Subject: robotic cell for taking tires off wheels

Hello,

We build dismantling lines for vehicle recyclers. We would like you to design a robotic cell that takes tires off wheels, with an industrial arm doing the handling. Today two people do this by hand, and low, wide tires are hard on backs and fingers. We would build about 12 cells a year in a general machine shop and look after them ourselves, so drives must come out with ordinary tools. It is a middle-priced product: cost counts, but so does uptime.

The wheels are 20 x 10.5 ET 55 with 295/25 R20 tires, 650 mm across and about 25 kg together. The centre bore is 66.6 mm and 13 to 18 mm deep, with five holes of 15 mm on a 112 mm circle. Pushing a bead off its seat takes up to 2,000 N and about 45 mm of travel. Drawing it over the rim takes about 1,500 N. We need 40 wheels an hour.

The arm must carry 165 kg at its flange, because we will fit heavier heads later. The flange must be ISO 9409-1-125-6-M10.

Everything that stands on the floor must fit in 5.5 x 4.5 m and weigh no more than 5 t. The floor is an ordinary, uneven slab, and we can't dig foundations. No section may be wider than 2.55 m, so that it travels on a normal lorry. Full wheels arrive 620 mm above the floor. Bare wheels and tires leave separately, about 320 mm above it. People step into the cell to clear jams.

We supply 400 V three-phase, air at 8 bar, the control cabinet and the fence. If power or air fails, or a line breaks, neither the arm nor the wheel may drop.

Kind regards

## Design

## What the wheel asks of the arm

The wheel weighs 25 kg, but freeing a bead takes 2,000 N. That is more than the weight of the 165 kg payload (1,620 N). There are three load cases: 165 kg on the flange with the arm stretched out, a wheel pushed against a tool with 2,000 N, and a bead drawn sideways with 1,500 N. The wheel also has to turn once under each tool, so that the bead comes free all round.

## Who moves, and from where

| Choice | Taken | Rejected, and why |
|---|---|---|
| Wheel or tool moves | The arm carries the wheel past two fixed rollers and a hook. Axis 6 turns it. | A turntable with powered tools needs its own drives, and still an arm to load it. |
| Arm's mounting | On a column, axis 1 horizontal, 1,625 mm above the deck | On the floor, axis 2 would be 670 mm up, while the wrist works about 1,150 mm up over the hook. The arm would reach up and over its work. |
| Wrist motors | Behind the elbow, with shafts through the forearm | Motors 5 and 6 at the wrist add 22 kg x 9.81 x 1.3 m = 280 N m to axis 3, which has about 50 to spare. |
| Wheel clamp | Cylinder with spreading links | A direct pull gives 4.7 kN. Keeping the wheel flat takes about 10 kN. |

The column has a price. On a floor, axis 1 carries no weight; here it does whenever the arm is swung out to one side.

## Six axes against gravity

The links are 1,075 mm from axis 2 to axis 3, then 225 mm across and 1,280 mm to the wrist centre. Payload torque is 165 x 9.81 x lever. The arm's own share is an estimate.

| Axis | Worst static load, N m | Reducer rated | Motor through gears, 15 % lost |
|---|---|---|---|
| 1 | 10,600, of which payload 4,700 at 2.90 m | 11,000 | 40 x 336 x 0.85 = 11,400 |
| 2 | 8,550, of which payload 4,200 at 2.59 m | 8,700 | 40 x 301 x 0.85 = 10,200 |
| 3 | about 3,650, of which payload 2,450 at 1.51 m | 3,700 | 40 x 185 x 0.85 = 6,300 |
| 4, 5 | about 850 on axis 5 at the hook, its share of 1,500 N x 0.70 m = 1,050 | 980 | 12 x 1.78 x 71 x 0.85 = 1,290 |
| 6 | turning the wheel | 490 | 12 x 81 x 0.85 = 830 |

Reducer 1 is hollow, for the cables, and its ratio is only 48. A spur pair of 17 and 119 teeth in front of it makes 336. Without that pair the motor would give 1,630 N m. At 4,000 rpm, 7.5 kW is only 18 N m, so heavy loads stretched out must move more slowly; how fast is to be worked out. All reducers are cycloidal units with their own main bearings, so the castings need only seats and bolt circles.

A balancer spring of the kind that helps a floor arm would add to axis 2's load here, so none is fitted. The swivel still carries a balancer can with its lid, empty and locked by a peg. It does no work in this cell.

## Column and platform

Stretched straight out, the arm (1,090 kg at about 0.9 m) and its payload (165 kg at 3.26 m) pull on the column with about 15 kN m. Six M20 anchors stand 300 and 420 mm behind its front edge. The rear ones see 15,000 x 0.42 / (3 x 0.30² + 3 x 0.42²) = 7.9 kN each. With the arm swung out sideways, one corner anchor sees about 10 kN. They screw into a 30 mm pad under the deck, framed by box beams of 80 x 140 x 5 mm.

The platform measures 5,000 x 4,000 x 150 mm and is made as two weldments. The left half's deck laps 40 mm onto the right half's first beam, where eight countersunk screws hold it. Sixteen threaded blocks take eye bolts from above and hollow levelling screws from below, with floor anchors through the screws.

## Rollers and hook

Each bead roller is an acetal cone 140 mm across on two ball bearings. It stands 54 mm proud of its mast's cap, so a 45 mm push leaves 9 mm. The upper one hangs from a 320 mm beam of 50 x 50 x 4 tube: the roller sits 283 mm from the post, so 2,000 N x 283 mm / 9,500 mm³ = 60 MPa.

After both beads are loose, the wheel comes down over a barbed hook. It then rights itself, which levers the outer bead over the flange, and one turn peels it off. The upper roller pushes the inner bead off above the tire exit.

## Holding a wheel by its bore

A push at the bead seat, 254 mm from the centre, tips the wheel about the far edge of a 136 mm pad: 2,000 x (254 + 68) / 68 = 9.5 kN. The roller touches the tire outside the rim's flange, about 285 mm out, which makes it 10.4 kN. Two 63 mm pistons in tandem pull 2 x π/4 x (63² - 16²) x 0.8 = 4,660 N. Four links spread behind the bore and multiply that to an estimated 26 kN on a 13 mm hub, 15.7 kN on a 15 mm one and 11.5 kN on an 18 mm one, before friction. Two 12 mm pins in the bolt holes turn the wheel.

The clamp's four corner posts set a limit. At axis 6's peak of 1,225 N m they would reach about 363 MPa, so with this clamp the controller holds the axis to its rated 490 N m, or 145 MPa.

## Making a dozen a year

Sand casting needs patterns but no dies, which suits 12 sets. Its cores leave hollow sections with bosses where the reducers sit.

| Pieces | Material | Process |
|---|---|---|
| Base, balancer can | cast iron | sand cast, machined |
| Swivel, lower arm, wrist housing | ductile iron | sand cast with cores, milled |
| Elbow casing, forearm, wrist fork | aluminium A356 | sand cast with cores, milled |
| Gearbox cover, balancer lid | aluminium 6061-T6 | milled from plate |
| Gears | 42CrMo4 | turned, hobbed, hardened |
| Sleeve, cartridges, cross shafts, tool flange | C45 | turned |
| Clamp frame and posts | S355 | milled, laser cut, sawn, welded |
| Links and their hubs | wear steel 450 HB | milled or laser cut, reamed |
| Platform, column, stands, legs | S235 | cut, sawn, welded |
| Conveyor rails | S235 | laser cut, folded |
| Bead rollers | acetal | turned |

The column's face is 30 mm thick: 3 mm are milled off after welding to give the base a flat seat, and 27 mm remain for its M20 threads. Motors, reducers, mitre gears, bearings, conveyor rollers, the air cylinder, valve and rotary union are bought.

## Cables and hoses across six joints

The harness enters at the base and runs through a fixed pipe in axis 1. It makes a bow at axis 2 and a loop at axis 3. Two hoses and a sensor cable continue in a loose coil round the forearm's nose, which takes up axis 4's turns. They cross axis 5 between two clamps, and a rotary union carries them across axis 6.

## Building and servicing it

The platform is joined, levelled and anchored first, then the column, legs and stands. The base and swivel go on the column as one unit. Lower arm, elbow, forearm, wrist and clamp follow in that order.

Motors 4 and 5 come out backward with their pinions, because a 94 mm pinion passes a 95 mm pilot bore. Every grease chamber has an inlet and an outlet plug.

## Check against the brief

None of the changes asked for below is in the model that follows; those to the clamp, the conveyors, the gears and the arm's limits must be made before its release.

| Target | Verdict |
|---|---|
| 165 kg at the flange | Missed for a real head with the arm stretched out. With the load's centre on the flange, axes 1 to 3 have 1 to 4 % spare on an estimated arm, which proves nothing until its pieces are weighed; some 30 mm further out, axis 3 passes its rating. Heavy heads must work closer in. Question to the buyer: will that do, or must reducers 1 to 3 go up a size, with new castings and motor 1 checked for their weight? |
| Flange ISO 9409-1-125-6-M10 | Met: six M10 on 125 mm, pilot 80 mm, pin 10 mm |
| 2,000 N and 45 mm at a bead | Arm and stands meet it: under the upper roller, axis 2 bears 6,900 of 8,700 N m and the beam 60 of 235 MPa. Missed so far by the grip on an 18 mm hub, since friction eats into 11.5 kN; by how much is to be tested. Only 1.1 kN is spare, so the cylinder needs a third piston: 11.5 x 3 / 2 = 17 kN. It must be worked out whether links and hub bear the 26 x 3 / 2 = 39 kN on a 13 mm one, and posts and axis 5 a wheel further out. |
| 1,500 N to draw the bead | To be tested with real tires |
| 40 wheels an hour | To be tested. The taught moves take 10 to 11 s at full joint speed, without picking up the wheel, acceleration, clamping or slow turns. |
| 5.5 x 4.5 m | Met: 5.0 x 4.0 m. The arm can reach past the platform, so the fence must allow for that. |
| 5 t | Met by estimate as drawn: 4.4 t. Driven rollers and any larger reducers must fit into the 0.6 t left |
| Sections up to 2.55 m | Met: 2.54 m |
| Heights of 620 and 320 mm | Met on a flat slab: roller tops at 623 and 325 mm. What levelling adds must come off the legs, once the slab is measured |
| Nothing drops | Met by layout for the arm: spring brakes on all axes (axis 1: 60 x 336 = 20,200 N m against 10,600). Not met for the wheel, which hangs on trapped air: a valve that stays put, check valves in the cylinder. How long the trapped air holds is to be tested. A spring must keep the links spread without air; its force is to be worked out, and the cylinder must overcome it to open. |
| Drives out with ordinary tools | Met, with the arm propped. A long 6 mm key through the grease holes in the lower arm's hubs frees motors 2 and 3 from their gears. Motor 1 brings its pinion and bearing along, since the outer ring slides in the swivel; bonded there, it would hold the motor fast. Whether the ring creeps is to be tested. |
| Uneven slab, no foundations | Met for levelling: M24 x 50 screws take up about 25 mm, with anchors through them. Each stands on under 300 mm² of concrete: the pressure is to be worked out, and steel plates laid under them if it is too high |
| People in the cell | Met for the deck: 100 kg midway between beams, borne by 300 mm of plate, gives about 40 MPa. Missed while wheels must be pushed along the conveyors, within the arm's reach. Stopping the arm and the driven rollers lies with fence and cabinet |
| 400 V, 8 bar | Met: 400 V motors, clamp force reckoned at 8 bar, union and fittings for 10 |
| 12 a year | No dies needed, but the shop's hours per cell are to be worked out |
| Middle price, uptime | Not costed, nor is the life of gears, bearings and bead rollers worked out; both are due before release |

Known weak spots:

- Gear flanks stay as hobbed after hardening, and will be loud at up to 17.8 m/s. The wrist's two fast pairs must be ground by a gear shop.
- Only axis 2 has buffers at its ends; the controller limits the other axes. Axis 1 needs fixed stops too, which allow less than a full turn, so its 370 degrees must be cut to what the cell uses. Where the stops stand, what they bear at full speed and how far the arm turns to pick up a wheel are to be worked out. The cabinet must have safety-rated limits, and they are set to keep arm and wheel inside the fence.
- Union and clamp put the wheel 346 mm beyond the flange.
- Another centre bore needs another pad.
- The conveyors are level and undriven, so wheels must be pushed along. That brings people within the arm's reach, so all three need driven rollers, run from the cabinet. How many are driven, how their axles are kept from turning and where their cables run are to be worked out.
- Some milled edges need deburring by hand.

design.py (build123d, millimetres) builds the pieces and their assembly, and ends with product, the parts list, where each made piece names the folder of its shop programs. Its other words: bodies: what moves as one, the first standing still; joins: how the copies of a body hold; joints: a tree, each at 0 in the pose drawn; stops: copies that meet at the end of a range; loops: pins that close a linkage; couples: gears, screws, belts and cables; cables: drawn only; order: each copy with the way it comes from, and how far; show: about six seconds of the product at work; bends: pressed aside as the other moves; yearly: how many are made in a year; spec: the ratings, loads, sizes and flows of such a product; drives: what moves each axis; tools: tool points with their payload. Part 1 of 5:

FILE: design.py
"""Tire demounting cell: a wall-mounted six-axis arm of the 165 kg class, its wheel clamp, three tool stands and three conveyors."""

import math
from collections import namedtuple
from functools import cache

from build123d import *


# ---------------------------------------------------------------- axes and pose
PLATFORM = (5000, 4000, 150)
FLOOR = PLATFORM[2]
MOUNT = (4240, 1970, 1775)  # where axis 1 meets the column's face
J2_OUT, J2_UP, ARM_LENGTH, ELBOW_DROP, FOREARM_REACH, FLANGE_REACH = 312, 670, 1075, 225, 1280, 215
POSE = (-8, -41, -30.5, -9, -24, 9)
RANGES = ((-185, 185), (-46, 90), (-232, 80), (-360, 360), (-125, 125), (-360, 360))  # the controller keeps the arm off its own swivel, the column and the deck

WORLD = Location()
BASE = Plane(MOUNT, x_dir=(0, 0, -1), z_dir=(-1, 0, 0)).location  # z along axis 1, x plumb down
SWIVEL = BASE * Rot(0, 0, POSE[0])
ARM = SWIVEL * Pos(J2_OUT, 0, J2_UP) * Rot(0, POSE[1], 0)  # y along axis 2, z toward the elbow
ELBOW = ARM * Pos(0, 0, ARM_LENGTH) * Rot(0, POSE[2], 0) * Pos(0, 0, ELBOW_DROP)  # x along the forearm
WRIST = ELBOW * Pos(FOREARM_REACH, 0, 0) * Rot(POSE[3], 0, 0)  # y along axis 5
FORK = WRIST * Rot(0, POSE[4], 0)  # x along axis 6
TOOL = FORK * Pos(FLANGE_REACH, 0, 0) * Rot(0, 90, 0) * Rot(0, 0, POSE[5])  # z out of the flange

# ---------------------------------------------------------------- shop standards
PRESS, SLIP, RUN = 0.02, 0.04, 0.1  # on the diameter: tight, a spigot in its seat, inside a bought unit
# Bearing seats are k5 on shafts; in housings G6 with retaining compound, H6 where motor 1's pinion slides out, or M6 if they turn, or N7 if they are aluminium, where circlips hold the rings when warm
SMALL_JOURNAL, JOURNAL, BONDED_SEAT, SLIDING_SEAT, TURNING_SEAT, ALLOY_SEAT, LARGE_PRESS = 0.005, 0.01, 0.02, 0.01, 0.01, 0.02, 0.09
STOCK, SPOT, LEAD = 3, 2, 1  # machining stock on castings, a spot face's depth, a lead-in chamfer
EDGE_BREAK = 0.3  # on cut edges that a hand meets; small plates are tumbled instead
PITCH = {3: 0.5, 4: 0.7, 5: 0.8, 6: 1, 8: 1.25, 10: 1.5, 12: 1.75, 16: 2, 20: 2.5, 24: 3}
TAP_DRILL = {3: 2.5, 4: 3.3, 5: 4.2, 6: 5, 8: 6.8, 10: 8.5, 12: 10.2, 16: 14, 20: 17.5, 24: 21}
CLEAR = {3: 3.4, 4: 4.5, 5: 5.5, 6: 6.6, 8: 9, 10: 11, 12: 13.5, 16: 17.5, 20: 22}
HEAD = {3: (5.5, 2.5), 4: (7, 3), 5: (8.5, 4), 6: (10, 5), 8: (13, 6), 10: (16, 8), 12: (18, 10), 16: (24, 14), 20: (30, 17)}  # ISO 4762: head, key
SINK, BUTTON_HEAD = {8: 18.2}, {3: 5.7, 5: 9.5, 6: 10.5}  # for ISO 10642, and of ISO 7380
Key = namedtuple("Key", "width height shaft hub")  # DIN 6885, with the depths of its ways; a key is h9, a hub's way JS9
KEY5, KEY6, KEY8, KEY10 = Key(5, 5, 3, 2.3), Key(6, 6, 3.5, 2.8), Key(8, 7, 4, 3.3), Key(10, 8, 5, 3.3)
LOW_KEY8, LOW_KEY14 = Key(8, 5, 3.1, 2), Key(14, 6, 4, 2.1)  # DIN 6885-3, for tubes of 30 and 50
X, Y, Z, ORIGIN = Vector(1, 0, 0), Vector(0, 1, 0), Vector(0, 0, 1), Vector(0, 0, 0)
CUT = Mode.SUBTRACT


# ---------------------------------------------------------------- sketches and features
def facing(way, at=ORIGIN):
    """The plane through a point that looks along way; its x is the piece's x, or y if it looks along x."""
    return Plane(at, x_dir=Y if abs(way.X) > 0.9 else X, z_dir=way)


def polar(radius, angle):
    return radius * math.cos(math.radians(angle)), radius * math.sin(math.radians(angle))


def ring(count, pcd, start=0):
    return [polar(pcd / 2, start + 360 * k / count) for k in range(count)]


def square(x, y=None):
    return [(i * x, j * (y or x)) for i, j in ((1, 1), (-1, 1), (-1, -1), (1, -1))]


def spots(plane, points, z=0):
    return [plane.from_local_coords((x, y, z)) for x, y in points]


def mirrored(half):
    """A whole outline from its half at +y."""
    return [*half, *[(x, -y, *r) for x, y, *r in reversed(half) if y]]


def outline(corners, radius=0):
    """A closed sketch; a corner is (x, y), or (x, y, its own radius)."""
    points = [c[:2] for c in corners]
    clockwise = sum(a[0] * b[1] - a[1] * b[0] for a, b in zip(points, points[1:] + points[:1])) < 0
    with BuildSketch() as sketch:
        Polygon(*points[:: -1 if clockwise else 1], align=None)
        for x, y, *own in corners:
            if r := own[0] if own else radius:
                fillet(sketch.vertices().sort_by_distance((x, y, 0))[0], r)
    return sketch.sketch


def rectangle(x0, x1, y0, y1, radius=0):
    return outline([(x0, y0), (x1, y0), (x1, y1), (x0, y1)], radius)


def discs(d, points=((0, 0),)):
    with BuildSketch() as sketch:
        with Locations(*points):
            Circle(d / 2)
    return sketch.sketch


def prism(sketch, z0, z1, plane=Plane.XY, draft=0, mode=Mode.ADD):
    """Extrudes a sketch from z0 to z1 of a plane; with draft it narrows toward z1."""
    way = plane.z_dir * math.copysign(1, z1 - z0)
    faces = [f if f.normal_at().dot(way) > 0 else -f for f in (plane.offset(z0) * sketch).faces()]
    return extrude(faces, abs(z1 - z0), taper=draft, mode=mode)


def turned(profile, plane=Plane.XY, mode=Mode.ADD):
    """Revolves a half section of (radius, z) about a plane's normal."""
    section = Plane(plane.origin, x_dir=plane.x_dir, z_dir=-plane.y_dir) * outline(profile)
    return revolve(section.faces(), Axis(plane.origin, plane.z_dir), mode=mode)


def blend(sections, mode=Mode.ADD):
    """A ruled loft through (plane, sketch) pairs."""
    return loft([(plane * sketch).face() for plane, sketch in sections], ruled=True, mode=mode)


def stepped(outside, inside=(), lead=0.5):
    """The half section of a turned piece, from (diameter, from z, to z) steps with z rising; ends and mouths get a lead-in."""
    def side(steps, sign):
        points = []
        for k, (d, z0, z1) in enumerate(steps):
            low = lead if d and (k == 0 or sign * (d - steps[k - 1][0]) > 4 * lead and steps[k - 1][0]) else 0
            high = lead if d and (k == len(steps) - 1 or sign * (d - steps[k + 1][0]) > 4 * lead and steps[k + 1][0]) else 0
            points += [(d / 2 - sign * low, z0), (d / 2, z0 + low), (d / 2, z1 - high), (d / 2 - sign * high, z1)]
        return list(dict.fromkeys(points))
    return side(outside, 1) + side(inside or [(0, outside[0][1], outside[-1][2])], -1)[::-1]


def keyway(key, bore, z0, z1, plane=Plane.XY):
    """The way in a hub, on its +x side."""
    prism(rectangle(0, bore / 2 + key.hub, -key.width / 2, key.width / 2), z0, z1, plane, mode=CUT)


def keyseat(key, shaft, z, length, mode=CUT):
    """The seat in a shaft along z, on its +x side, with its middle at z; added, it is the key itself."""
    with BuildSketch() as slot:
        SlotOverall(length, key.width - (SLIP if mode == Mode.ADD else 0), rotation=90)
    prism(slot.sketch, shaft / 2 - key.shaft, shaft / 2 - key.shaft + key.height, facing(X, (0, 0, z)), mode=mode)


# Machined features. way points out of the piece, toward the spindle; over is the height that is cleared above the face.
Land = namedtuple("Land", "way at d inner over spigot", defaults=(0, STOCK + 1, False))  # a round face; spigot: what stands inside it is a fit
Pad = namedtuple("Pad", "way at length width over", defaults=(STOCK + 1,))  # a rectangular face
Bore = namedtuple("Bore", "way at d depth cored fit", defaults=(0, True))  # cored: the hole that is there before
Groove = namedtuple("Groove", "way at bore d width")  # for a circlip; at is its deeper wall
Pocket = namedtuple("Pocket", "way at sketch depth")
Drill = namedtuple("Drill", "way points d depth ream", defaults=(False,))
Tap = namedtuple("Tap", "way points d depth through", defaults=(False,))
Sink = namedtuple("Sink", "way points d depth")  # a countersunk hole for ISO 10642
Seat = namedtuple("Seat", "way points d over")  # a spot face or counterbore with its floor at the points


def drill_tip(d):
    return d / 2 / math.tan(math.radians(59))


def tap_drill_depth(tap):
    return tap.depth + 2 * PITCH[tap.d]


def machine(cuts):
    """Takes machined features from the piece that is being built."""
    for c in cuts:
        if isinstance(c, Land):
            inner = [(c.inner / 2, c.over), (c.inner / 2, 0)]
            turned([(c.d / 2, 0), (c.d / 2, c.over), *inner], facing(c.way, c.at), CUT)
        elif isinstance(c, Pad):
            prism(outline(square(c.length / 2, c.width / 2)), 0, c.over, facing(c.way, c.at), mode=CUT)
        elif isinstance(c, Bore):
            mouth = [(c.d / 2, -LEAD), (c.d / 2 + LEAD, 0)] if c.fit else [(c.d / 2, 0)]
            turned([(0, -c.depth), (c.d / 2, -c.depth), *mouth, (0, 0)], facing(c.way, c.at), CUT)
        elif isinstance(c, Groove):
            prism(discs(c.d), 0, c.width, facing(c.way, c.at), mode=CUT)
        elif isinstance(c, Pocket):
            prism(c.sketch, 0, -c.depth, facing(c.way, c.at), mode=CUT)
        else:
            r = c.d / 2
            if isinstance(c, Seat):
                profile = [(0, 0), (r, 0), (r, c.over), (0, c.over)]
            elif isinstance(c, Sink):
                r, mouth = CLEAR[c.d] / 2, SINK[c.d] / 2
                profile = [(0, -c.depth), (r, -c.depth), (r, r - mouth), (mouth, 0), (0, 0)]
            elif isinstance(c, Drill):
                profile = [(0, -c.depth - drill_tip(c.d)), (r, -c.depth), (r, 0), (0, 0)]
            else:
                core, deep = TAP_DRILL[c.d], tap_drill_depth(c)
                rest = [(0, -c.depth)] if c.through else [(0, -deep - drill_tip(core)), (core / 2, -deep), (core / 2, -c.depth)]
                profile = [*rest, (r, -c.depth), (r, 0), (0, 0)]
            hole = turned(profile, mode=Mode.PRIVATE)
            add([facing(c.way, p).location * hole for p in c.points], mode=CUT)


def spur(module, teeth, backlash=0.12):
    """An involute outline of 20 degrees with a tooth on +x."""
    pitch = module * teeth / 2
    root, tip = pitch - 1.25 * module, pitch + module
    radii = [max(root, pitch * math.cos(math.radians(20))), pitch - 0.3 * module, pitch + 0.35 * module, tip]
    half = [tooth_angle(r, pitch, module, backlash) for r in radii]
    edges = []
    for k in range(teeth):
        at = 360 * k / teeth
        rise, fall = [polar(r, at - a) for r, a in zip(radii, half)], [polar(r, at + a) for r, a in zip(radii, half)][::-1]
        edges += [Edge.make_spline(rise), Edge.make_three_point_arc(rise[-1], polar(tip, at), fall[0]), Edge.make_spline(fall)]
        gap = [fall[-1], polar(root, at + half[0]), polar(root, at + 360 / teeth - half[0]), polar(radii[0], at + 360 / teeth - half[0])]
        edges += [Edge.make_line(a, b) for a, b in zip(gap, gap[1:]) if math.dist(a, b) > 1e-6]
    return Face(Wire(edges))


def tooth_angle(radius, pitch, module, backlash):
    """Half the angle that an involute tooth takes at a radius."""
    def involute(r):
        a = math.acos(min(1, pitch * math.cos(math.radians(20)) / r))
        return math.tan(a) - a
    return math.degrees((math.pi * module / 2 - backlash) / (2 * pitch) + involute(pitch) - involute(radius))


SIDE = facing(-Y)  # sketches in x and z; its heights are -y
END = facing(X)  # sketches in y and z


# ---------------------------------------------------------------- bought units
def groups(start, radii, spread):
    """Three groups of holes, as on a cycloidal reducer's output face."""
    return [polar(r, start + 120 * g + a) for g in range(3) for r, angles in zip(radii, spread) for a in angles]


# A reducer stands on z = 0, the face of its case flange, with its output toward +z
Reducer = namedtuple("Reducer", "d flange spigot sink out carrier pilot bore crank gear face screw screws hub_screw hub_start hub_screws cord ratio rated kg input_kg")
SIX = ((-14, 14), (-30, -10, 10, 30))
R1 = Reducer(490, 45, 416, 35, 88, 350, 170, 100, 115, 52, 18, 12, ring(20, 452, 9), 16, 0, groups(0, (108, 144), SIX), 3, 48, 11_000, 115, 2.2)
R2 = Reducer(424, 38, 360, 40, 95, 310, 130, 40, 72, 56, 18, 12, ring(24, 392, 7.5), 16, 10, groups(10, (86, 118), SIX), 3, 301, 8700, 90, 0.5)
R3 = Reducer(325, 35, 270, 40, 80, 236, 110, 40, 62, 47, 16, 12, ring(20, 300, 9), 12, -22, groups(-22, (76, 102), SIX), 3, 185, 3700, 41, 0.5)
R4 = Reducer(250, 60, 195, 20, 80, 180, 100, 66, 59, 25, 13, 10, ring(12, 226, 15), 10, 0, [polar(79, a + b) for a in (0, 180) for b in (-36, -18, 0, 18, 36)], 2, 71, 980, 16, 1.3)
R5 = Reducer(200, 20, 160, 22, 55, 134, 86, 30, 38, 27, 12, 8, ring(12, 182, 15), 10, 0, groups(0, (56,), [(-20, 0, 20)]), 2, 71, 980, 8.4, 0.7)
R6 = Reducer(170, 18, 135, 12, 36, 118, 60, 20, 34, 23, 10, 8, ring(12, 153, 15), 8, 30, ring(12, 100, 15), 2, 81, 490, 4.8, 0.2)
PILOT_DEPTH = 6
HUB_THREAD = {8: 12, 10: 20, 12: 26, 16: 32}
DOWEL_D, DOWEL_LENGTH, DOWEL_PROUD = 8, 24, 12  # the arm's round and diamond pins


def gear_zone(r):
    """Where the three spur gears lie."""
    return -r.sink - 2 - r.face, -r.sink - 2


def dowel_point(r):
    """The spigot centres a hub on its reducer, and one diamond pin clocks it."""
    return polar(r.carrier / 2 - 20, r.hub_start + 60)


def hub_seal(r):
    """The inner diameter of the groove in a carrier's face; it lies outside screws that go right through."""
    return r.carrier - 9 if r is R5 else r.pilot + 4


def seal_groove(inner, cord, z, way):
    """A face groove that squeezes an O-ring by a quarter."""
    turned([(inner / 2, z), (inner / 2 + 1.35 * cord, z), (inner / 2 + 1.35 * cord, z + way * 0.75 * cord), (inner / 2, z + way * 0.75 * cord)], mode=CUT)


def make_reducer_case(r):
    bore, spigot = r.carrier + RUN, r.spigot - SLIP
    with BuildPart() as case:
        turned(stepped([(spigot, -r.sink, 0), (r.d, 0, r.flange), (spigot, r.flange, r.out - 5)],
                       [(bore, -r.sink, 0), (bore - 8, 0, r.flange), (bore, r.flange, r.out - 5)]))  # the pin ring lies between the two main bearings
        seal_groove(r.spigot + 1, r.cord, 0, 1)
        prism(discs(CLEAR[r.screw], r.screws), 0, r.flange, mode=CUT)
    return case.part


def make_reducer_carrier(r):
    low, high = gear_zone(r)
    cranks = ring(3, 2 * r.crank, r.hub_start + 60)
    with BuildPart() as carrier:
        body = [(r.carrier, -r.sink, -RUN), (r.carrier - 8, -RUN, r.flange + RUN), (r.carrier, r.flange + RUN, r.out)]
        if r is R5:  # held by screws right through, and located by a spigot
            turned(stepped([*body, (r.pilot - SLIP, r.out, r.out + PILOT_DEPTH)], [(r.bore, -r.sink, 30), (50, 30, r.out + PILOT_DEPTH)]))
            prism(discs(CLEAR[r.hub_screw], r.hub_screws), -r.sink, r.out, mode=CUT)
        else:
            floor = r.out - PILOT_DEPTH - RUN
            turned(stepped(body, [(r.bore, -r.sink, floor), (r.pilot, floor, r.out)]))
            prism(discs(r.hub_screw, r.hub_screws), r.out - HUB_THREAD[r.hub_screw], r.out, mode=CUT)
        seal_groove(hub_seal(r), r.cord, r.out, -1)
        if r in (R2, R3):
            prism(discs(DOWEL_D, [dowel_point(r)]), r.out - DOWEL_PROUD - 1, r.out, mode=CUT)
        prism(discs(2 * r.gear, cranks), low, high)
        prism(discs(0.6 * r.gear, cranks), low - 1, -r.sink)  # splined ends of the eccentric shafts
    return carrier.part


# A servo motor has its flange face on z = 0 and its shaft toward +z
Motor = namedtuple("Motor", "side flange pilot screw pcd shaft reach key key_length body brake cap cap_d socket outlet kg")
BIG = Motor(174, 18, 114.3, 12, 200, 32, 60, KEY10, 25, 285, 335, 390, 130, 40, X, 38)
SMALL = Motor(114, 12, 95, 8, 130, 22, 50, KEY6, 20, 128, 160, 200, 80, 23, -Z, 11)
MOTOR_PILOT, SIGNAL_SOCKET, SOCKET_THREAD = 5, 17, 10
MOTOR_COLLAR = (28, MOTOR_PILOT + 1, 25)  # on a small motor's shaft: the shoulder for its pinion or coupling


def receptacle(m, d):
    """The end of a motor's angled socket: for power and brake on the stator, for signals on the encoder."""
    face, z = (m.cap_d / 2, -m.brake - 20) if d == SIGNAL_SOCKET else (m.side / 2, d + 6 - m.body)
    return facing(m.outlet, Vector(0, -face - d / 2 - 5, z) + m.outlet * (d / 2 + SOCKET_THREAD + 3))


def add_receptacle(m, d):
    end = receptacle(m, d)
    corner = end.origin - m.outlet * (d / 2 + SOCKET_THREAD + 3)
    prism(Pos(0, corner.Z) * outline(square(d / 2 + 1), 4), -corner.Y - d / 2 - 12, d / 2 + 1 - corner.Y, SIDE)
    prism(discs(d), -SOCKET_THREAD - 3, 0, end)
    prism(rectangle(d / 2 - 4, d / 2 - 2, -1, 1), -6, 0, end, mode=CUT)  # keys the plug


def make_cable_plug(d):
    with BuildPart() as plug:
        turned(stepped([(d + 5, -SOCKET_THREAD, 8), (0.8 * d, 8, d + 4)], [(d, -SOCKET_THREAD, 0), (0, 0, d + 4)]))
    return plug.part


def motor_screws(m):
    return ring(4, m.pcd, 45)


def motor_section(m):
    """The square stator with its corners cut back for the screws."""
    half, cut = m.side / 2, m.side * 0.3
    return outline(mirrored([(half, half - cut), (half - cut, half), (cut - half, half), (-half, half - cut)]), 4)


def make_motor_stator(m):
    with BuildPart() as stator:
        prism(outline(square(m.side / 2), m.side // 14), 0, -m.flange)
        prism(motor_section(m), -m.flange, -m.body)
        turned(stepped([(m.pilot - SLIP, -1, MOTOR_PILOT)]))
        add_receptacle(m, m.socket)
        prism(discs(m.side / 2 + 1), 15 - m.body, -m.flange - 10, mode=CUT)
        prism(discs(m.shaft + RUN), -m.body, MOTOR_PILOT, mode=CUT)
        seal_groove(m.pilot + 4, 2, 0, -1)
        prism(discs(CLEAR[m.screw], motor_screws(m)), 0, -m.flange, mode=CUT)
    return stator.part


def make_motor_rotor(m):
    with BuildPart() as rotor:
        magnets = (15 + RUN - m.body, -m.flange - 10 - RUN)
        turned(stepped([(m.shaft, -m.brake - 10, magnets[0]), (m.side / 2, *magnets), (m.shaft, magnets[1], m.reach)]))
        prism(discs(0.6 * m.side), -m.body - 10, -m.body - 16)  # brake disc
        keyseat(m.key, m.shaft, m.reach - 3 - m.key_length / 2, m.key_length, Mode.ADD)
        if m is BIG:
            prism(discs(8), m.reach, m.reach - 24, mode=CUT)
        else:
            turned(stepped([MOTOR_COLLAR]))
    return rotor.part


def make_motor_brake(m):
    with BuildPart() as brake:
        prism(motor_section(m), -m.body, -m.brake)
        chamfer(brake.faces().sort_by(Axis.Z)[0].edges(), 2)
        prism(discs(0.6 * m.side + 4), -m.body - 9.8, -m.body - 16.2, mode=CUT)
        prism(discs(m.shaft + 2), -m.body, -m.brake, mode=CUT)
    return brake.part


def make_motor_encoder(m):
    r = m.cap_d / 2
    with BuildPart() as encoder:
        turned([(0, -m.cap), (0.55 * r, -m.cap, 2), (0.6 * r, 6 - m.cap), (0.93 * r, 6 - m.cap, 8), (r, -m.brake), (r - 10, -m.brake), (r - 10, -m.brake - 14), (0, -m.brake - 14)])
        add_receptacle(m, SIGNAL_SOCKET)
    return encoder.part


# Deep-groove ball bearings: bore, outside, width
BEARINGS = {"16005": (25, 47, 8), "6002": (15, 32, 9), "6008": (40, 68, 15), "6010": (50, 80, 16), "6013": (65, 100, 18),
            "6201": (12, 32, 10), "6204": (20, 47, 14), "6208": (40, 80, 18), "6818": (90, 115, 13)}
BEARING_KINDS = {"16005": " C3", "6002": "-2RS C4", "6008": "-2RS C4", "6201": "-2RS C4", "6204": "-2RS"}  # the others are -2RS C3: each keeps some play after its fits
NEEDLE = (15, 21, 12)  # HK1512


def make_bearing(size, part):
    d, od, width = BEARINGS[size]
    split, ball, mid = d / 2 + 0.16 * (od - d), 0.07 * (od - d), width / 2
    track = [(split, width), (split, mid + ball), (split + ball, mid), (split, mid - ball), (split, 0)]
    with BuildPart() as race:
        if part == "inner":
            turned([(d / 2 + 0.3, 0), (d / 2, 0.3), (d / 2, width - 0.3), (d / 2 + 0.3, width), *track])
        else:
            turned([(od / 2 - 0.3, 0), (od / 2, 0.3), (od / 2, width - 0.3), (od / 2 - 0.3, width), *[(r + RUN / 2, z) for r, z in track]])
    return race.part


Circlip = namedtuple("Circlip", "bore thick groove slot wide hole gap")  # DIN 472
CIRCLIP_47, CIRCLIP_80, CIRCLIP_100 = Circlip(47, 1.75, 49.5, 1.85, 5, 2.5, 8), Circlip(80, 2.5, 83.5, 2.65, 7, 3, 10), Circlip(100, 3, 103.5, 3.15, 8.4, 3.5, 12)


def circlip_groove(clip, way, at):
    return Groove(way, at, clip.bore, clip.groove, clip.slot)


def make_circlip(clip):
    with BuildPart() as circlip:
        prism(discs(clip.groove), 0, clip.thick)
        prism(discs(clip.groove - 2 * clip.wide), 0, clip.thick, mode=CUT)
        prism(rectangle(-clip.gap / 2, clip.gap / 2, -clip.groove, 0), 0, clip.thick, mode=CUT)
        prism(discs(clip.hole, [(s * (clip.gap / 2 + clip.hole), clip.wide - clip.hole / 2 - clip.groove / 2 - 0.5) for s in (-1, 1)]), 0, clip.thick, mode=CUT)  # for the pliers
    return circlip.part


def make_lip_seal(d, od, width):
    """Its open side, which faces the grease, is on z = 0."""
    with BuildPart() as seal:
        turned([(od / 2, 0), (od / 2, width), (d / 2 + 1, width), (d / 2, 3), (d / 2 + 2, 2), (d / 2 + 3, width - 2), (od / 2 - 2, width - 2), (od / 2 - 2, 0)])
    return seal.part


def make_needle_bearing(part):
    d, od, width = NEEDLE
    with BuildPart() as race:
        if part == "cup":
            turned(stepped([(od, 0, width)], [(d + 1, 0, 1), (od - 2, 1, width - 1), (d + 1, width - 1, width)], 0.2))
        else:
            turned(stepped([(od - 2 - RUN, 1 + RUN, width - 1 - RUN)], [(d, 1 + RUN, width - 1 - RUN)], 0.2))
    return race.part


# A mitre gear has the apex of its cones at the origin, its hub toward +z, and a gap and its keyway on +x
Mitre = namedtuple("Mitre", "module teeth face hub back bore key")
MITRE_5, MITRE_6 = Mitre(2.5, 26, 11, 46, 74, 30, KEY8), Mitre(2, 20, 7, 25, 36, 15, KEY5)


def make_mitre(g):
    pitch, s = g.module * g.teeth / 2, math.sqrt(0.5)
    cone = pitch / s
    toe, bore = 1 - g.face / cone, (g.bore + SLIP) / 2
    tip, rim = (pitch + s * g.module, pitch - s * g.module), (pitch - 2 * s * g.module, pitch + 2 * s * g.module)
    radii = [cone + k * g.module for k in (-1.25, -0.6, 0, 0.5, 1.2)]
    flank = [polar(r, 180 * s / g.teeth - tooth_angle(r, cone, g.module, 0.15)) for r in radii]
    back_cone = Plane((0, 0, 2 * pitch), x_dir=(s, 0, -s), z_dir=(-s, 0, -s))
    heel = spots(back_cone, mirrored(flank))
    gap = Solid.make_loft([Wire.make_polygon([p * f for p in heel]) for f in (toe - 0.1, 1.1)], ruled=True)
    with BuildPart() as gear:
        turned([(bore, toe * rim[1]), (toe * rim[0], toe * rim[1]), (toe * tip[0], toe * tip[1]), tip, rim, (g.hub / 2, rim[1]), (g.hub / 2, g.back), (bore, g.back)])
        with PolarLocations(0, g.teeth):
            add(gap, mode=CUT)
        keyway(g.key, g.bore, 0, g.back)
    return gear.part


@cache
def make_screw(d, length):
    head, key = HEAD[d]
    with BuildPart() as screw:
        turned([(0, -length), (d / 2 - 0.4, -length), (d / 2, 0.4 - length), (d / 2, 0), (head / 2, 0), (head / 2, 0.9 * d), (head / 2 - 0.1 * d, d), (0, d)])
        prism(outline(ring(6, key / math.cos(math.pi / 6))), d, 0.45 * d, mode=CUT)
    return screw.part


def make_pin(d, length):
    with BuildPart() as pin:
        turned(stepped([(d, 0, length)], lead=0.08 * d))
    return pin.part


def make_diamond_pin(d, length, head):
    """Its head bears on two narrow lands at +y and -y, and leaves play along x."""
    with BuildPart() as pin:
        turned(stepped([(d - SLIP, -head, 0), (d + PRESS, 0, length - head)], lead=0.08 * d))
        for side in (-1, 1):
            prism(outline(mirrored([(side * d, d / 2), (side * 0.1 * d, d / 2), (side * 0.35 * d, 0)])), 0, -head, mode=CUT)
    return pin.part


def make_key(key, length):
    with BuildPart() as bar:
        with BuildSketch():
            SlotOverall(length, key.width)
        extrude(amount=key.height)
    return bar.part


def make_o_ring(inner, cord):
    """It lies in a groove of that inner diameter, with its middle on z = 0."""
    with BuildPart() as seal:
        Torus(inner / 2 + 0.65 * cord, cord / 2)
    return seal.part


# ---------------------------------------------------------------- base
BASE_HEIGHT, BASE_WALL, BASE_TOP, BASE_SEAT, BASE_DRAFT = 175, 14, 16, 180, 2
BASE_FRONT, BASE_REAR, BASE_HALF, BASE_WIDE, BASE_BOX, BASE_CHEEK = -310, 492, 196, 305, 170, (-150, 228)
FOOT_HEIGHT, FOOT_SPAN, HUB_UNDERSIDE, HUB_SEAT = 45, (-305, 385), 140, 142
CHEEK_GROOVES = [(-126, -102), (-92, -68)]
BASE_SCREWS = [(x, y) for x in (-268, -195, 272, 345) for y in (-262, 262)]  # M20
BASE_DOWELS = [(x, y) for x in (-232, 308) for y in (-288, 288)]
BASE_PINS, BASE_PIN = BASE_DOWELS[::3], (8, 30, 14)  # a round one and a diamond: diameter, length, and what stands in the column
PIPE_D, PIPE_BORE, PIPE_COLLAR, PIPE_SPAN = 75, 65, 80, (134, 404)
PORT, PORT_Z = (250, 90), 82  # the window for connectors and cells
PORT_LEAN = math.radians(BASE_DRAFT)
PORT_FACE = Plane((BASE_REAR - (PORT_Z + STOCK) * math.tan(PORT_LEAN), 0, PORT_Z), x_dir=Y, z_dir=(math.cos(PORT_LEAN), 0, math.sin(PORT_LEAN)))
PORT_SCREWS = [(x, y) for x in (-135, 0, 135) for y in (-58, 58)]
J1_FACE = Plane((0, 0, BASE_SEAT + R1.out), x_dir=X, z_dir=-Z)
BASE_CLAMP, EARTH_POINT = facing(-Z, (100, 0, HUB_UNDERSIDE)), facing(-Z, (*polar(120, 60), HUB_SEAT))


def base_plan(wall=0):
    half, (a, b) = BASE_HALF - wall, BASE_CHEEK
    return outline(mirrored([(BASE_REAR - wall, BASE_BOX - wall), (400 - wall, BASE_BOX - wall, 8), (400 - wall, half, 12), (b - wall, half), (b - wall, BASE_WIDE - wall),
                             (a + wall, BASE_WIDE - wall), (a + wall, half), (BASE_FRONT + wall, half)]), 14)


@cache
def base_body():
    with BuildPart() as body:
        prism(base_plan(), -STOCK, BASE_HEIGHT, draft=BASE_DRAFT)
        fillet(body.faces().sort_by(Axis.Z)[-1].edges(), 4)
        prism(rectangle(*FOOT_SPAN, 4 - BASE_WIDE, BASE_WIDE - 4, 20), -STOCK, FOOT_HEIGHT, draft=BASE_DRAFT + 1)
        turned([(0, BASE_HEIGHT - 5), (246, BASE_HEIGHT - 5), (240, BASE_SEAT - 2), (180, BASE_SEAT - 2), (176, BASE_SEAT + STOCK),
                (R1.pilot / 2 + STOCK + 1, BASE_SEAT + STOCK), (R1.pilot / 2 + STOCK, BASE_SEAT + PILOT_DEPTH + STOCK), (0, BASE_SEAT + PILOT_DEPTH + STOCK)])
        for side in (-1, 1):  # two grooves with a rib between them in each cheek
            for x0, x1 in CHEEK_GROOVES:
                prism(rectangle(x0, x1, side * BASE_WIDE - 14, side * BASE_WIDE + 14, 5), BASE_HEIGHT + 1, FOOT_HEIGHT + 5, draft=1.2, mode=CUT)
    return body.part


@cache
def base_room():
    with BuildPart() as room:
        prism(base_plan(BASE_WALL), -STOCK, BASE_HEIGHT - BASE_TOP, draft=BASE_DRAFT)
        turned([(0, HUB_UNDERSIDE), (166, HUB_UNDERSIDE), (178, BASE_HEIGHT), (0, BASE_HEIGHT)], mode=CUT)
        for side in (-1, 1):
            prism(rectangle(-140, -55, side * BASE_WIDE - 28, side * BASE_WIDE + 28, 8), BASE_HEIGHT, -STOCK, mode=CUT)
        prism(discs(PIPE_D - 2 * STOCK), HUB_UNDERSIDE - 1, BASE_SEAT + PILOT_DEPTH + STOCK)
        prism(outline(square(PORT[0] / 2, PORT[1] / 2), 12), -2 * BASE_WALL, 0, PORT_FACE)
    return room.part


def clamp_holes(planes):
    return [Tap(p.z_dir, [p.origin], 10, 14) for p in planes]


def base_cuts():
    hub = spots(J1_FACE, R1.hub_screws, R1.out + BASE_SEAT - HUB_SEAT)
    feet = spots(Plane.XY, BASE_SCREWS, FOOT_HEIGHT - 2)
    return [Drill(Z, spots(Plane.XY, BASE_DOWELS, FOOT_HEIGHT), 8, FOOT_HEIGHT + STOCK + 2, True),
            Pad(-Z, ((BASE_FRONT + BASE_REAR) / 2, 0, 0), BASE_REAR - BASE_FRONT + 4, 2 * BASE_WIDE + 4),
            Land(Z, (0, 0, BASE_SEAT + PILOT_DEPTH), R1.pilot + 12),
            Land(Z, (0, 0, BASE_SEAT), 360, R1.pilot - SLIP, PILOT_DEPTH + 1, True),
            Bore(Z, (0, 0, BASE_SEAT + PILOT_DEPTH), PIPE_D, BASE_SEAT + PILOT_DEPTH - HUB_UNDERSIDE + 1, PIPE_D - 2 * STOCK),
            Seat(Z, feet, 40, 3), Drill(Z, feet, CLEAR[20], FOOT_HEIGHT),
            Seat(-Z, hub, 27, 3), Drill(-Z, hub, CLEAR[R1.hub_screw], BASE_SEAT - HUB_UNDERSIDE + 1),
            Seat(-Z, [EARTH_POINT.origin], 40, 3), Tap(-Z, [EARTH_POINT.origin], 6, 12), *clamp_holes([BASE_CLAMP]),
            Tap(PORT_FACE.z_dir, spots(PORT_FACE, PORT_SCREWS), 6, BASE_WALL + 1, True)]


def make_base():
    with BuildPart() as base:
        add(base_body())
        add(base_room(), mode=CUT)
        machine(base_cuts())
    return base.part


# ---------------------------------------------------------------- swivel
TABLE_R, TABLE_UNDER, DECK_UNDER, DECK, ROOF = 245, BASE_SEAT + R1.out, 363, 395, 368
DECK_PLAN = [(-250, -38), (-250, 404), (155, 404), (392, 190), (392, -20), (150, -170)]
WEB_Y, EAR_Y, INNER_EAR_Y = (62, 100), (360, 398), (-26, 10)  # at their roots
WEB = [(-170, DECK - 5), (-170, 835, 25), (75, 835, 10), (110, 720), (J2_OUT, J2_UP), (385, 560), (385, DECK - 5)]
WEB_RIB = [(560, 92, 108, 100), (640, 72, 92, 116), (826, 50, 68, 112)]  # along its edge, beside the drum: height, from and to x, and the y of its top
TRUNNION = (-332, 692)
EAR = [(-232, DECK - 5), (-415, 715, 54), (-318, 775, 54), (44, 586, 40), (122, 498, 40), (136, DECK - 5)]
INNER_EAR = [(-232, DECK - 5), (-415, 715, 54), (-318, 775, 54), (-90, 480, 40), (-80, DECK - 5)]
J2_SEAT, J2_MOTOR_SEAT, DRUM_R = 105, -30, 212
J2_FACE = facing(Y, (J2_OUT, J2_SEAT, J2_UP))
J1_TEETH, MODULE = (17, 119), 2  # geared for the wall, where axis 1 carries weight
J1_MOTOR, J1_MOTOR_SEAT = polar(MODULE * sum(J1_TEETH) / 2, -75), 460
J1_BEARING, J1_WEB = 374, 394  # a web carries a bearing just above the pinion's teeth, and is bored with the motor's pilot
TRUNNION_SEAT, INNER_TRUNNION_SEAT, PIN_D, CAP_D, CAP_THICK = DECK_PLAN[1][1], -16, 25, 90, 10
CAP_SCREWS = ring(3, 62, 90)
CAN_LOCK = (TRUNNION[0] + 30, TRUNNION[1] - 62)  # a screw in the inner ear stands in a hole of the can as a peg, and draws nothing
PIPE_SEAL, BEARING_RELIEF = (PIPE_D, 95, 10), (108, 1)  # the shoulder above axis 1's input bearing meets its outer ring only
PIPE_SEAL_SEAT = ROOF + BEARINGS["6818"][2] + BEARING_RELIEF[1]
# Every grease room has two ports, an inlet and an outlet
DECK_PORTS, DRUM_PORT = [(-110, -90), (170, -60)], (100, 0)
PLUG_SEAT, DECK_PORT_SEAT = 22, DECK + 1 - SPOT  # on a casting, each plug's seal lies on a spot face or a milled one
BUFFER, BUFFER_STUD = (40, 30), 18  # a degree past each end of axis 2, the lower arm's lug or its stop block meets one
REAR_STOP, STOP_TOE, STOP_HEAD = Vector(122, 232, 484), Vector(480, 209, DECK_UNDER + 15), Vector(430, 209, 446)
BUFFER_SEATS = [facing(Z, REAR_STOP), facing((STOP_TOE - STOP_HEAD).cross(Y).normalized(), (STOP_TOE + STOP_HEAD * 2) / 3)]
TABLE_RIB = [(158, DECK - 5), (190, DECK - 5), (188, DECK + 15, 4), (160, DECK + 15, 4)]  # a third of a ring, under the can
SWIVEL_CLAMPS = [facing(Z, (255, -58, DECK)), Plane(J2_FACE.from_local_coords((*polar(DRUM_R + 1.3, -58), -24)), Y, J2_FACE.from_local_coords((*polar(1, -58), 0)) - J2_FACE.origin)]
DECK_DRAINS = [(-200, 300), (330, 170), (60, 320)]


def plate(corners, y0, y1):
    """An upright wall of the swivel, with draft on both faces."""
    lean = 500 * math.tan(math.radians(1.1))
    with BuildPart() as wall:
        prism(outline(corners), -y0, -y1, SIDE)
        prism(outline([(y0, DECK - 5), (y1, DECK - 5), (y1 - lean, DECK + 495), (y0 + lean, DECK + 495)]), -500, 600, END, mode=Mode.INTERSECT)
    return wall.part


@cache
def swivel_body():
    with BuildPart() as body:
        turned([(0, TABLE_UNDER - STOCK), (TABLE_R - 3, TABLE_UNDER - STOCK), (TABLE_R, DECK_UNDER), (TABLE_R - 1, DECK_UNDER + 8, 5), (TABLE_R - 32, DECK + 1, 10), (0, DECK + 1)])
        prism(outline(DECK_PLAN, 20), DECK_UNDER, DECK, draft=2)
        for x in (-120, 0, 110):  # ribs under the deck
            blend([(Plane.XY.offset(DECK_UNDER), rectangle(x - 11, x + 11, 180, 385)), (Plane.XY.offset(TABLE_UNDER + 20), rectangle(x - 8, x + 8, 185, 205))])
        revolve((Rot(0, 0, 120) * (SIDE * outline(TABLE_RIB))).faces(), Axis.Z, 120)
        add([plate(WEB, *WEB_Y), plate(EAR, *EAR_Y), plate(INNER_EAR, *INNER_EAR_Y)])
        blend([(Plane.XY.offset(z), rectangle(x0, x1, 80, top, 4)) for z, x0, x1, top in WEB_RIB])
        prism(discs(CAP_D + 4, [TRUNNION]), -EAR_Y[0] - 15, -TRUNNION_SEAT - STOCK, SIDE)
        prism(discs(BUFFER[0] + 12, [(REAR_STOP.X, REAR_STOP.Y)]), DECK - 5, REAR_STOP.Z, draft=2)
        (toe, y, low), (head, _, high) = STOP_TOE, STOP_HEAD
        blend([(Plane.XY.offset(z), rectangle(x0, x1, y - half, y + half)) for z, x0, x1, half in ((DECK_UNDER, 300, toe + 1, 27), (low, 301, toe, 26.5), (high, head - 20, head, 24))])
        for foot, head in ((245, 280), (362, 338)):  # two buttresses under the drum
            blend([(Plane.XY.offset(DECK - 5), rectangle(foot - 12, foot + 12, -5, 70, 6)), (Plane.XY.offset(560), rectangle(head - 10, head + 10, 5, 66, 6))])
        back = J2_MOTOR_SEAT - STOCK - J2_SEAT
        turned([(0, back), (122, back, 3), (128, back + 20, 10), (172, -82, 15), (178, -58, 8), (DRUM_R, -48, 8), (DRUM_R + 2, STOCK), (0, STOCK)], J2_FACE)
        prism(Pos(J1_MOTOR) * outline(square(BIG.side / 2 + 2), 14), DECK_UNDER, J1_MOTOR_SEAT + STOCK, draft=1.1)
    return body.part


@cache
def table_room():
    seat, core, web = R1.spigot / 2 - STOCK, BEARINGS["6208"][1] / 2 - STOCK, J1_WEB - J1_MOTOR_SEAT
    with BuildPart() as room:
        turned([(0, TABLE_UNDER - STOCK), (seat, TABLE_UNDER - STOCK), (seat, ROOF - STOCK, 15), (PIPE_D / 2, ROOF - STOCK), (PIPE_D / 2 - 1, DECK + 1), (0, DECK + 1)])
        turned([(0, -130), (core, -130), (core, web), (64, web, 8), (64, -30), (50, -14), (50, STOCK), (0, STOCK)], facing(Z, (*J1_MOTOR, J1_MOTOR_SEAT)))
    return room.part


@cache
def drum_room():
    back, seat = J2_MOTOR_SEAT - STOCK - J2_SEAT, R2.spigot / 2 - STOCK
    with BuildPart() as room:
        turned([(0, back), (50, back), (50, back + 28), (105, back + 32, 10), (148, -74, 10), (152, -52, 8), (seat - 3, -R2.sink - 2), (seat, STOCK), (0, STOCK)], J2_FACE)
    return room.part


PINION_SEAT = Bore(Z, (*J1_MOTOR, J1_WEB), BEARINGS["6208"][1] + SLIDING_SEAT, J1_WEB - J1_BEARING + 1, BEARINGS["6208"][1] - 2 * STOCK)


def swivel_cuts():
    motor1, motor2 = facing(Z, (*J1_MOTOR, J1_MOTOR_SEAT)), facing(-Y, (J2_OUT, J2_MOTOR_SEAT, J2_UP))
    outer, inner = facing(Y, (TRUNNION[0], TRUNNION_SEAT, TRUNNION[1])), facing(-Y, (TRUNNION[0], INNER_TRUNNION_SEAT, TRUNNION[1]))
    lock = spots(SIDE, [CAN_LOCK], -INNER_TRUNNION_SEAT)
    seat, ports = BEARINGS["6818"], spots(Plane.XY, DECK_PORTS, DECK_PORT_SEAT)
    return [Drill(Z, spots(Plane.XY, DECK_DRAINS, DECK), 8, DECK - DECK_UNDER + 1),
            Land(-Z, (0, 0, TABLE_UNDER), 2 * TABLE_R, R1.spigot - 12), Bore(-Z, (0, 0, TABLE_UNDER), R1.spigot, R1.sink + 2, R1.spigot - 10),
            Land(-Z, (0, 0, ROOF), 140), Bore(-Z, (0, 0, ROOF), seat[1] + BONDED_SEAT, seat[2], PIPE_D - 2), Bore(-Z, (0, 0, ROOF + seat[2]), *BEARING_RELIEF, PIPE_D - 2, False),
            Bore(-Z, (0, 0, PIPE_SEAL_SEAT), PIPE_SEAL[1], PIPE_SEAL[2], PIPE_D - 2), Bore(-Z, (0, 0, PIPE_SEAL_SEAT + PIPE_SEAL[2]), PIPE_D + 4, 6, PIPE_D - 2, False),
            Pad(Z, motor1.origin, BIG.side + 4, BIG.side + 4), Bore(Z, motor1.origin, BIG.pilot, MOTOR_PILOT + 1, 100),
            Land(Y, J2_FACE.origin, 2 * DRUM_R + 8, R2.spigot - 12, STOCK), Bore(Y, J2_FACE.origin, R2.spigot, R2.sink + 2, R2.spigot - 12), Land(Y, outer.origin, CAP_D + 6, 0, 8),
            Land(-Y, motor2.origin, 252), Bore(-Y, motor2.origin, BIG.pilot, MOTOR_PILOT + 1, 100), Land(-Y, inner.origin, CAP_D + 6, 0, 8),
            Tap(-Z, spots(J1_FACE, R1.screws), R1.screw, 28), Tap(Z, spots(motor1, motor_screws(BIG)), BIG.screw, 28),
            Tap(Y, spots(J2_FACE, R2.screws), R2.screw, 28), Tap(-Y, spots(motor2, motor_screws(BIG)), BIG.screw, 25),
            Drill(Y, [outer.origin], PIN_D, 42, True), Drill(-Y, [inner.origin], PIN_D, 30, True),
            Tap(Y, spots(outer, CAP_SCREWS), 6, 12), Tap(-Y, spots(inner, CAP_SCREWS), 6, 12),
            Seat(-Y, lock, 22, 8), Tap(-Y, lock, 12, 24, True), Seat(Z, ports, PLUG_SEAT, 3), Tap(Z, ports, 10, DECK - ROOF + 5, True), Tap(-Y, spots(motor2, [DRUM_PORT]), 10, 32, True),
            *clamp_holes(SWIVEL_CLAMPS), *[Tap(p.z_dir, [p.origin], 10, BUFFER_STUD + 3) for p in BUFFER_SEATS]]


def make_swivel():
    with BuildPart() as swivel:
        add(swivel_body())
        add([table_room(), drum_room()], mode=CUT)
        machine([PINION_SEAT, *swivel_cuts()])
    return swivel.part


# ---------------------------------------------------------------- lower arm
ARM_PARTING, ARM_WALL, ARM_DRAFT, DISH_RADII = 232, 11, 2, (156, 130)
J2_HUB, J3_HUB = J2_SEAT + R2.out, 190  # its two mounting faces
J2_FLOOR, J3_FLOOR, HUB_RADII, BOSS_RADII = 244, 223, (216, 178), (202, 160)  # radii at axes 2 and 3, inboard and outboard
ARM_OUTER = [(-230, 258), (320, 370, 60), (400, 370, 60), (850, 282, 60), (915, 264, 60), (1300, 254)]  # (z, y) of its outer face
ARM_INNER = [(1300, 196), (885, 196, 80), (760, 218, 200), (380, 218, 200), (215, 206, 80), (-230, 206)]
ARM_PIN, ARM_PIN_SEAT, LUG_CORE, DISH_BOSS = (-208, 65), 319, 66, 20
ARM_TOOLING = Vector(222, 186, 236)  # a hole through the stop block, for the fixture
ARM_WINDOWS, ARM_WINDOW = [(70, 345), (62, 745)], (100, 140)  # the core hangs in them
ARM_CLAMPS = [Plane((66, 218, z), Z, -Y) for z in (440, 520)]  # on the inner face, 95 beyond the circle that the elbow's gearbox sweeps
J2_OUTPUT, J3_OUTPUT = facing(Y, (0, J2_HUB, 0)), facing(Y, (0, J3_HUB, ARM_LENGTH))


def arm_plan(low, top):
    """Seen along its axes: straight in front, waisted behind, and round at both hubs."""
    end = ARM_LENGTH + top
    return outline([(low, -low, low - 3), (top, end, top - 3), (-top, end, top - 3), (-top, 1005, 120), (-50, 735, 420), (-50, 262, 230), (-low, 85, 150), (-low, -low, low - 3)])


def hub_recess(face, reducer, floor, radius):
    """The dish that holds a hub's screws, with its three ribs."""
    level = floor - face.origin.Y
    with BuildPart() as dish:
        turned([(0, level), (radius - 8, level, 5), (radius + 22, level + 120), (0, level + 120)], face)
        for k in range(3):
            rib = Rot(0, 0, reducer.hub_start + 60 + 120 * k) * outline(mirrored([(radius + 20, 17), (45, 12), (10, 28)]))
            prism(rib, level - 1, level + 14, face, 8, CUT)
        turned([(0, level - 1), (36, level - 1), (30, level + DISH_BOSS), (0, level + DISH_BOSS)], face, CUT)
    return dish.part


@cache
def arm_body():
    with BuildPart() as body:
        prism(arm_plan(*BOSS_RADII), -ARM_PARTING, -400, SIDE, ARM_DRAFT)
        prism(arm_plan(*HUB_RADII), -ARM_PARTING, -180, SIDE, ARM_DRAFT)
        prism(outline([(y, z, *r) for z, y, *r in ARM_OUTER + ARM_INNER]), -300, 300, END, mode=Mode.INTERSECT)
        for face, r in ((J2_OUTPUT, R2), (J3_OUTPUT, R3)):
            turned([(0, 12), (r.carrier / 2 + 12, 12), (r.carrier / 2 + 8, -STOCK), (r.pilot / 2 + STOCK + 1, -STOCK), (r.pilot / 2 + STOCK, -PILOT_DEPTH - STOCK), (0, -PILOT_DEPTH - STOCK)], face)
            turned([(0, -12), (42, -12), (34, 11, 6), (0, 11)], face, CUT)
        lug = facing(Y, (ARM_PIN[0], ARM_PARTING, ARM_PIN[1]))
        turned([(0, -24), (44, -24, 4), (48, 0), (42, 34, 20), (27, 60, 10), (24, ARM_PIN_SEAT + 2 - ARM_PARTING), (0, ARM_PIN_SEAT + 2 - ARM_PARTING)], lug)
        stop = outline([(170, 120), (262, 190), (262, 290), (170, 320)], 12)  # the stop block
        prism(stop, -ARM_PARTING, -186, SIDE, 4)
        prism(stop, -ARM_PARTING, -240, SIDE, 30)
        add([hub_recess(J2_OUTPUT, R2, J2_FLOOR, DISH_RADII[0]), hub_recess(J3_OUTPUT, R3, J3_FLOOR, DISH_RADII[1])], mode=CUT)
    return body.part


def arm_window(at):
    return Pos(at) * outline(square(ARM_WINDOW[0] / 2, ARM_WINDOW[1] / 2), 40)


@cache
def arm_room():
    w = ARM_WALL
    plan = outline([(196 - w, 90), (163 - w, 985), (-132 + w, 985), (-46 + w, 730, 420), (-46 + w, 270, 200), (-160 + w, 130)], 15)
    section = [(80, 321 - w), (320, 370 - w, 50), (400, 370 - w, 50), (850, 282 - w), (915, 263 - w), (990, 261 - w), (990, 197 + w), (885, 197 + w), (760, 218 + w, 200), (380, 218 + w, 200), (215, 207 + w), (80, 207 + w)]
    with BuildPart() as room:
        prism(plan, -200, -400, SIDE, ARM_DRAFT)
        prism(outline([(y, z, *r) for z, y, *r in section]), -300, 300, END, mode=Mode.INTERSECT)
        for face, floor, radius in ((J2_OUTPUT, J2_FLOOR, DISH_RADII[0]), (J3_OUTPUT, J3_FLOOR, DISH_RADII[1])):
            level = floor - face.origin.Y
            turned([(0, 0), (radius + 4, 0), (radius + 6, level), (radius + 36, level + 120), (0, level + 120)], face, CUT)
        prism(discs(LUG_CORE, [ARM_PIN]), -200, -ARM_PIN_SEAT + 63, SIDE, 6)
        for at in ARM_WINDOWS:
            prism(arm_window(at), -240, -200, SIDE, ARM_DRAFT)
    return room.part


def hub_cuts(face, r, floor):
    level = floor - face.origin.Y
    heads, port = spots(face, r.hub_screws, level - SPOT), spots(face, [(0, 0)], level + DISH_BOSS - SPOT)
    return [Land(-Y, face.origin - Y * PILOT_DEPTH, r.pilot + 12), Land(-Y, face.origin, r.carrier + 30, r.pilot - SLIP, PILOT_DEPTH + STOCK + 1, True),
            Seat(Y, heads, HEAD[r.hub_screw][0] + 3, 3), Drill(Y, heads, CLEAR[r.hub_screw], level + 1),
            Seat(Y, port, PLUG_SEAT, 3), Tap(Y, port, 10, 14), Drill(Y, spots(face, [(0, 0)], level + DISH_BOSS), TAP_DRILL[10], level + 30)]  # grease way


def arm_cuts():
    pin = [Vector(ARM_PIN[0], ARM_PIN_SEAT, ARM_PIN[1])]
    dowels = [Drill(-Y, spots(face, [dowel_point(r)]), DOWEL_D, 15, True) for face, r in ((J2_OUTPUT, R2), (J3_OUTPUT, R3))]
    return [Drill(-Y, [ARM_TOOLING], 8, 60), *dowels, *hub_cuts(J2_OUTPUT, R2, J2_FLOOR), *hub_cuts(J3_OUTPUT, R3, J3_FLOOR), Seat(Y, pin, 50, 3), Drill(Y, pin, PIN_D, 62, True),
            Tap(-Y, [p.origin for p in ARM_CLAMPS], 10, ARM_WALL + 1, True)]


def make_lower_arm():
    with BuildPart() as arm:
        add(arm_body())
        add(arm_room(), mode=CUT)
        machine(arm_cuts())
    return arm.part


# ---------------------------------------------------------------- elbow casing
CASING_SIDE, CASING_R, J3_MOTOR_SEAT = 180, 195, -18
J3_FACE = facing(Y, (0, J3_HUB - R3.out, -ELBOW_DROP))
GEARBOX_REAR, GEARBOX_FLOOR, GEARBOX_FRONT, GEARBOX_TOP, GEARBOX_UNDER, GEARBOX_FAR = 175, 197, 270, 118, -102, -186
WRIST_TEETH = (45, 80)  # a pinion passes its motor's pilot bore, so the motor is changed from behind
SIDE_MOTOR = polar(MODULE * sum(WRIST_TEETH) / 2, 20)
WRIST_MOTORS = [(-SIDE_MOTOR[0], SIDE_MOTOR[1]), SIDE_MOTOR, (0, 0)]  # (y, z) of motors 4, 5 and 6

COVER_SCREWS = [(s * y, z) for s in (-1, 1) for y, z in ((166, 96), (86, 101), (152, -26), (106, -80))]
COVER_DOWELS = [(-130, -52), (130, -52)]  # a round one and a diamond
GEARBOX_WAIST, CASING_RECESS = 93, (186, 236, -96, -26)  # cored out of the gearbox's thick corner
CASING_CLAMP = Plane(J3_FACE.from_local_coords((*polar(151.6, 155), -58)), Y, J3_FACE.from_local_coords((*polar(1, 155), 0)) - J3_FACE.origin)
PLATE_TOOLING, WALL_TOOLING = [(222, -240), (150, -375), (215, -130)], (-34, -235)  # holes for the fixtures, with motor 3's and two of the cover's, which go right through
GEARBOX_GROOVES, DRUM_LUG = (196, 228), 150  # the middles of two grooves across the gearbox's top, and the angle of a lug on the drum
VALVE_FACE, VALVE_AT = 284, (60, -245)
VALVE_SCREWS = [(VALVE_AT[0] + y, VALVE_AT[1] + z) for y, z in square(48, 72)]


def gear_pocket(less=0):
    with BuildSketch() as pocket:
        wheel, pinion = (MODULE * (teeth / 2 + 1) + 3 - less for teeth in WRIST_TEETH[::-1])
        add([Rot(0, 0, 90) * discs(2 * wheel), *[Pos(at) * Rot(0, 0, 90) * discs(2 * pinion) for at in WRIST_MOTORS[:2]]])
        fillet([v for v in pocket.vertices() if 30 < abs(v.X) < wheel], 25)
    return pocket.sketch


@cache
def casing_body():
    side = CASING_SIDE + STOCK
    level = side - J3_FACE.origin.Y
    back = J3_MOTOR_SEAT - STOCK - J3_FACE.origin.Y
    rear, front = GEARBOX_REAR - STOCK, GEARBOX_FRONT + STOCK
    with BuildPart() as body:
        turned([(0, back), (118, back, 3), (123, back + 36, 10), (149, -72, 12), (152, -46, 8), (CASING_R - 3, -30, 10), (CASING_R, level), (0, level)], J3_FACE)
        prism(outline([(168, 60), (168, -50), (60, -225), (60, -408), (125, -412, 30), (280, -338, 20), (276, 60)]), -side, -148, SIDE, 2)  # side plate
        blend([(facing(-Y, (0, side, 0)), rectangle(rear - 7, front + 7, GEARBOX_UNDER - 6, GEARBOX_TOP, 8)),
               (facing(-Y, (0, -118, 0)), rectangle(rear - 1.3, front + 1.3, GEARBOX_UNDER, GEARBOX_TOP - 5.7, 8)),
               (facing(-Y, (0, GEARBOX_FAR, 0)), rectangle(rear, front, -22, GEARBOX_TOP - 7, 8))])
        blend([(facing(-Y, (0, side, 0)), rectangle(250, VALVE_FACE + 5.6, -338, -90, 8)), (facing(-Y, (0, -5, 0)), rectangle(256, VALVE_FACE + 2, -332, -94, 8)),
               (facing(-Y, (0, -105, 0)), rectangle(258, 276, -120, -96, 8))])  # front wall
        prism(rectangle(150, 232, -130, -22, 8), -GEARBOX_FAR + 4, GEARBOX_WAIST, SIDE, 1.5, CUT)  # relief behind the cover's flange
        for x in GEARBOX_GROOVES:
            blend([(facing(-Y, (0, y, 0)), rectangle(x - half, x + half, floor, floor + 25, 3)) for y, half, floor in ((110, 6, GEARBOX_TOP - 7), (GEARBOX_FAR - 1, 11.5, GEARBOX_TOP - 13))], CUT)
        prism(Pos(0, -ELBOW_DROP) * Rot(0, 0, DRUM_LUG) * rectangle(170, CASING_R + 16, -16, 16, 5), -side, -135, SIDE, 3)
        for low, high in (((160, -290), (266, -318)), ((110, -165), (266, -175))):  # ribs from the drum to the front wall
            blend([(facing(-Y, (0, y, 0)), outline([(low[0], low[1] - t), (high[0], high[1] - t), (high[0], high[1] + t), (low[0], low[1] + t)])) for y, t in ((150, 10), (85, 7))])
    return body.part


@cache
def casing_room():
    level = CASING_SIDE + STOCK - J3_FACE.origin.Y
    back = J3_MOTOR_SEAT - STOCK - J3_FACE.origin.Y
    wide, seat = R3.d / 2 + 2.5 - STOCK, R3.spigot / 2 - STOCK
    with BuildPart() as room:
        turned([(0, back), (50, back), (50, back + 36), (95, back + 40, 10), (seat - 4, -66, 10), (seat, STOCK), (wide - 2, STOCK), (wide, level), (0, level)], J3_FACE)
        prism(rectangle(*CASING_RECESS, 10), -CASING_SIDE - STOCK, -GEARBOX_WAIST, SIDE, 1.5)
    return room.part


@cache
def gearbox_room():
    with BuildPart() as room:
        prism(gear_pocket(STOCK), GEARBOX_FLOOR + STOCK, GEARBOX_FRONT + 12, END)
    return room.part


def casing_cuts():
    motor3 = facing(-Y, (0, J3_MOTOR_SEAT, -ELBOW_DROP))
    rear = GEARBOX_REAR
    holes = [(y + a, z + b) for y, z in WRIST_MOTORS for a, b in motor_screws(SMALL)]
    return [Drill(Y, spots(SIDE, PLATE_TOOLING, -CASING_SIDE - STOCK), 8, 38), Drill(-Y, spots(motor3, motor_screws(BIG), STOCK), 8, 50),
            Drill(X, spots(END, [*COVER_SCREWS[2:4], WALL_TOOLING], VALVE_FACE), TAP_DRILL[10], 56), Drill(X, spots(END, COVER_DOWELS, GEARBOX_FRONT), DOWEL_D, 16, True),
            Pad(Y, (48, CASING_SIDE, -151), 494, 544), Bore(Y, (0, CASING_SIDE, -ELBOW_DROP), R3.d + 5, CASING_SIDE - J3_FACE.origin.Y, R3.spigot - 8, False),
            Bore(Y, J3_FACE.origin, R3.spigot, R3.sink + 2, R3.spigot - 12),
            Land(-Y, motor3.origin, 244), Bore(-Y, motor3.origin, BIG.pilot, MOTOR_PILOT + 1, 100),
            Pad(X, (VALVE_FACE, 40, -235), 300, 216, 10), Pad(X, (GEARBOX_FRONT, 0, -4), 380, 250, 24), Pocket(X, (GEARBOX_FRONT, 0, 0), gear_pocket(), GEARBOX_FRONT - GEARBOX_FLOOR),
            Pad(-X, (rear, 0, 52), 380, 140, 12), Pocket(-X, (rear - 12, 0, 0), outline(square(SMALL.side / 2 + 3), 9), 12),
            *[Bore(-X, (rear, y, z), SMALL.pilot, GEARBOX_FLOOR - rear + 1) for y, z in WRIST_MOTORS[:2]],
            Bore(-X, (rear, 0, 0), SMALL.pilot, MOTOR_PILOT + 1), Bore(-X, (rear + MOTOR_PILOT + 1, 0, 0), 44, GEARBOX_FLOOR - rear - MOTOR_PILOT, 0, False),
            Tap(Y, spots(J3_FACE, R3.screws), R3.screw, 24), Tap(-Y, spots(motor3, motor_screws(BIG)), BIG.screw, 25),
            Tap(X, spots(END, COVER_SCREWS, GEARBOX_FRONT), 10, 24), Tap(-X, spots(END, holes, rear), SMALL.screw, 15), Tap(X, spots(END, VALVE_SCREWS, VALVE_FACE), 6, 14),
            Tap(-Y, spots(motor3, [DRUM_PORT]), 10, 46, True), *clamp_holes([CASING_CLAMP])]


def make_elbow_casing():
    with BuildPart() as casing:
        add(casing_body())
        add([casing_room(), gearbox_room()], mode=CUT)
        machine(casing_cuts())
    return casing.part


# ---------------------------------------------------------------- forearm
FOREARM_ROOT, FOREARM_END, FOREARM_R, FOREARM_WALL, ROOT_R, ROOT_THICK, ROOT_PILOT = 340, 985, 85, 11, 122, 22, 160
ROOT_SCREWS = ring(12, 220, 15)
FOREARM_DOWEL = (-111, 0)  # a diamond pin clocks it on its pilot, with the lugs up
FOREARM_LUGS, LUG_TOP, LUG_SCREWS = (458, 623, 788), 96, [(0, -18), (0, 18)]
J4_FACE = facing(X, (FOREARM_END, 0, 0))
BULKHEAD, BULKHEAD_CORE, TUBE_SEAL = (921, 936), 72, (65, 85, 10)  # with a lip seal on the centre gear, it shuts reducer 4's grease room
FOREARM_PORTS = [facing(side, X * 945 + side * 104) for side in (Z, -Z)]
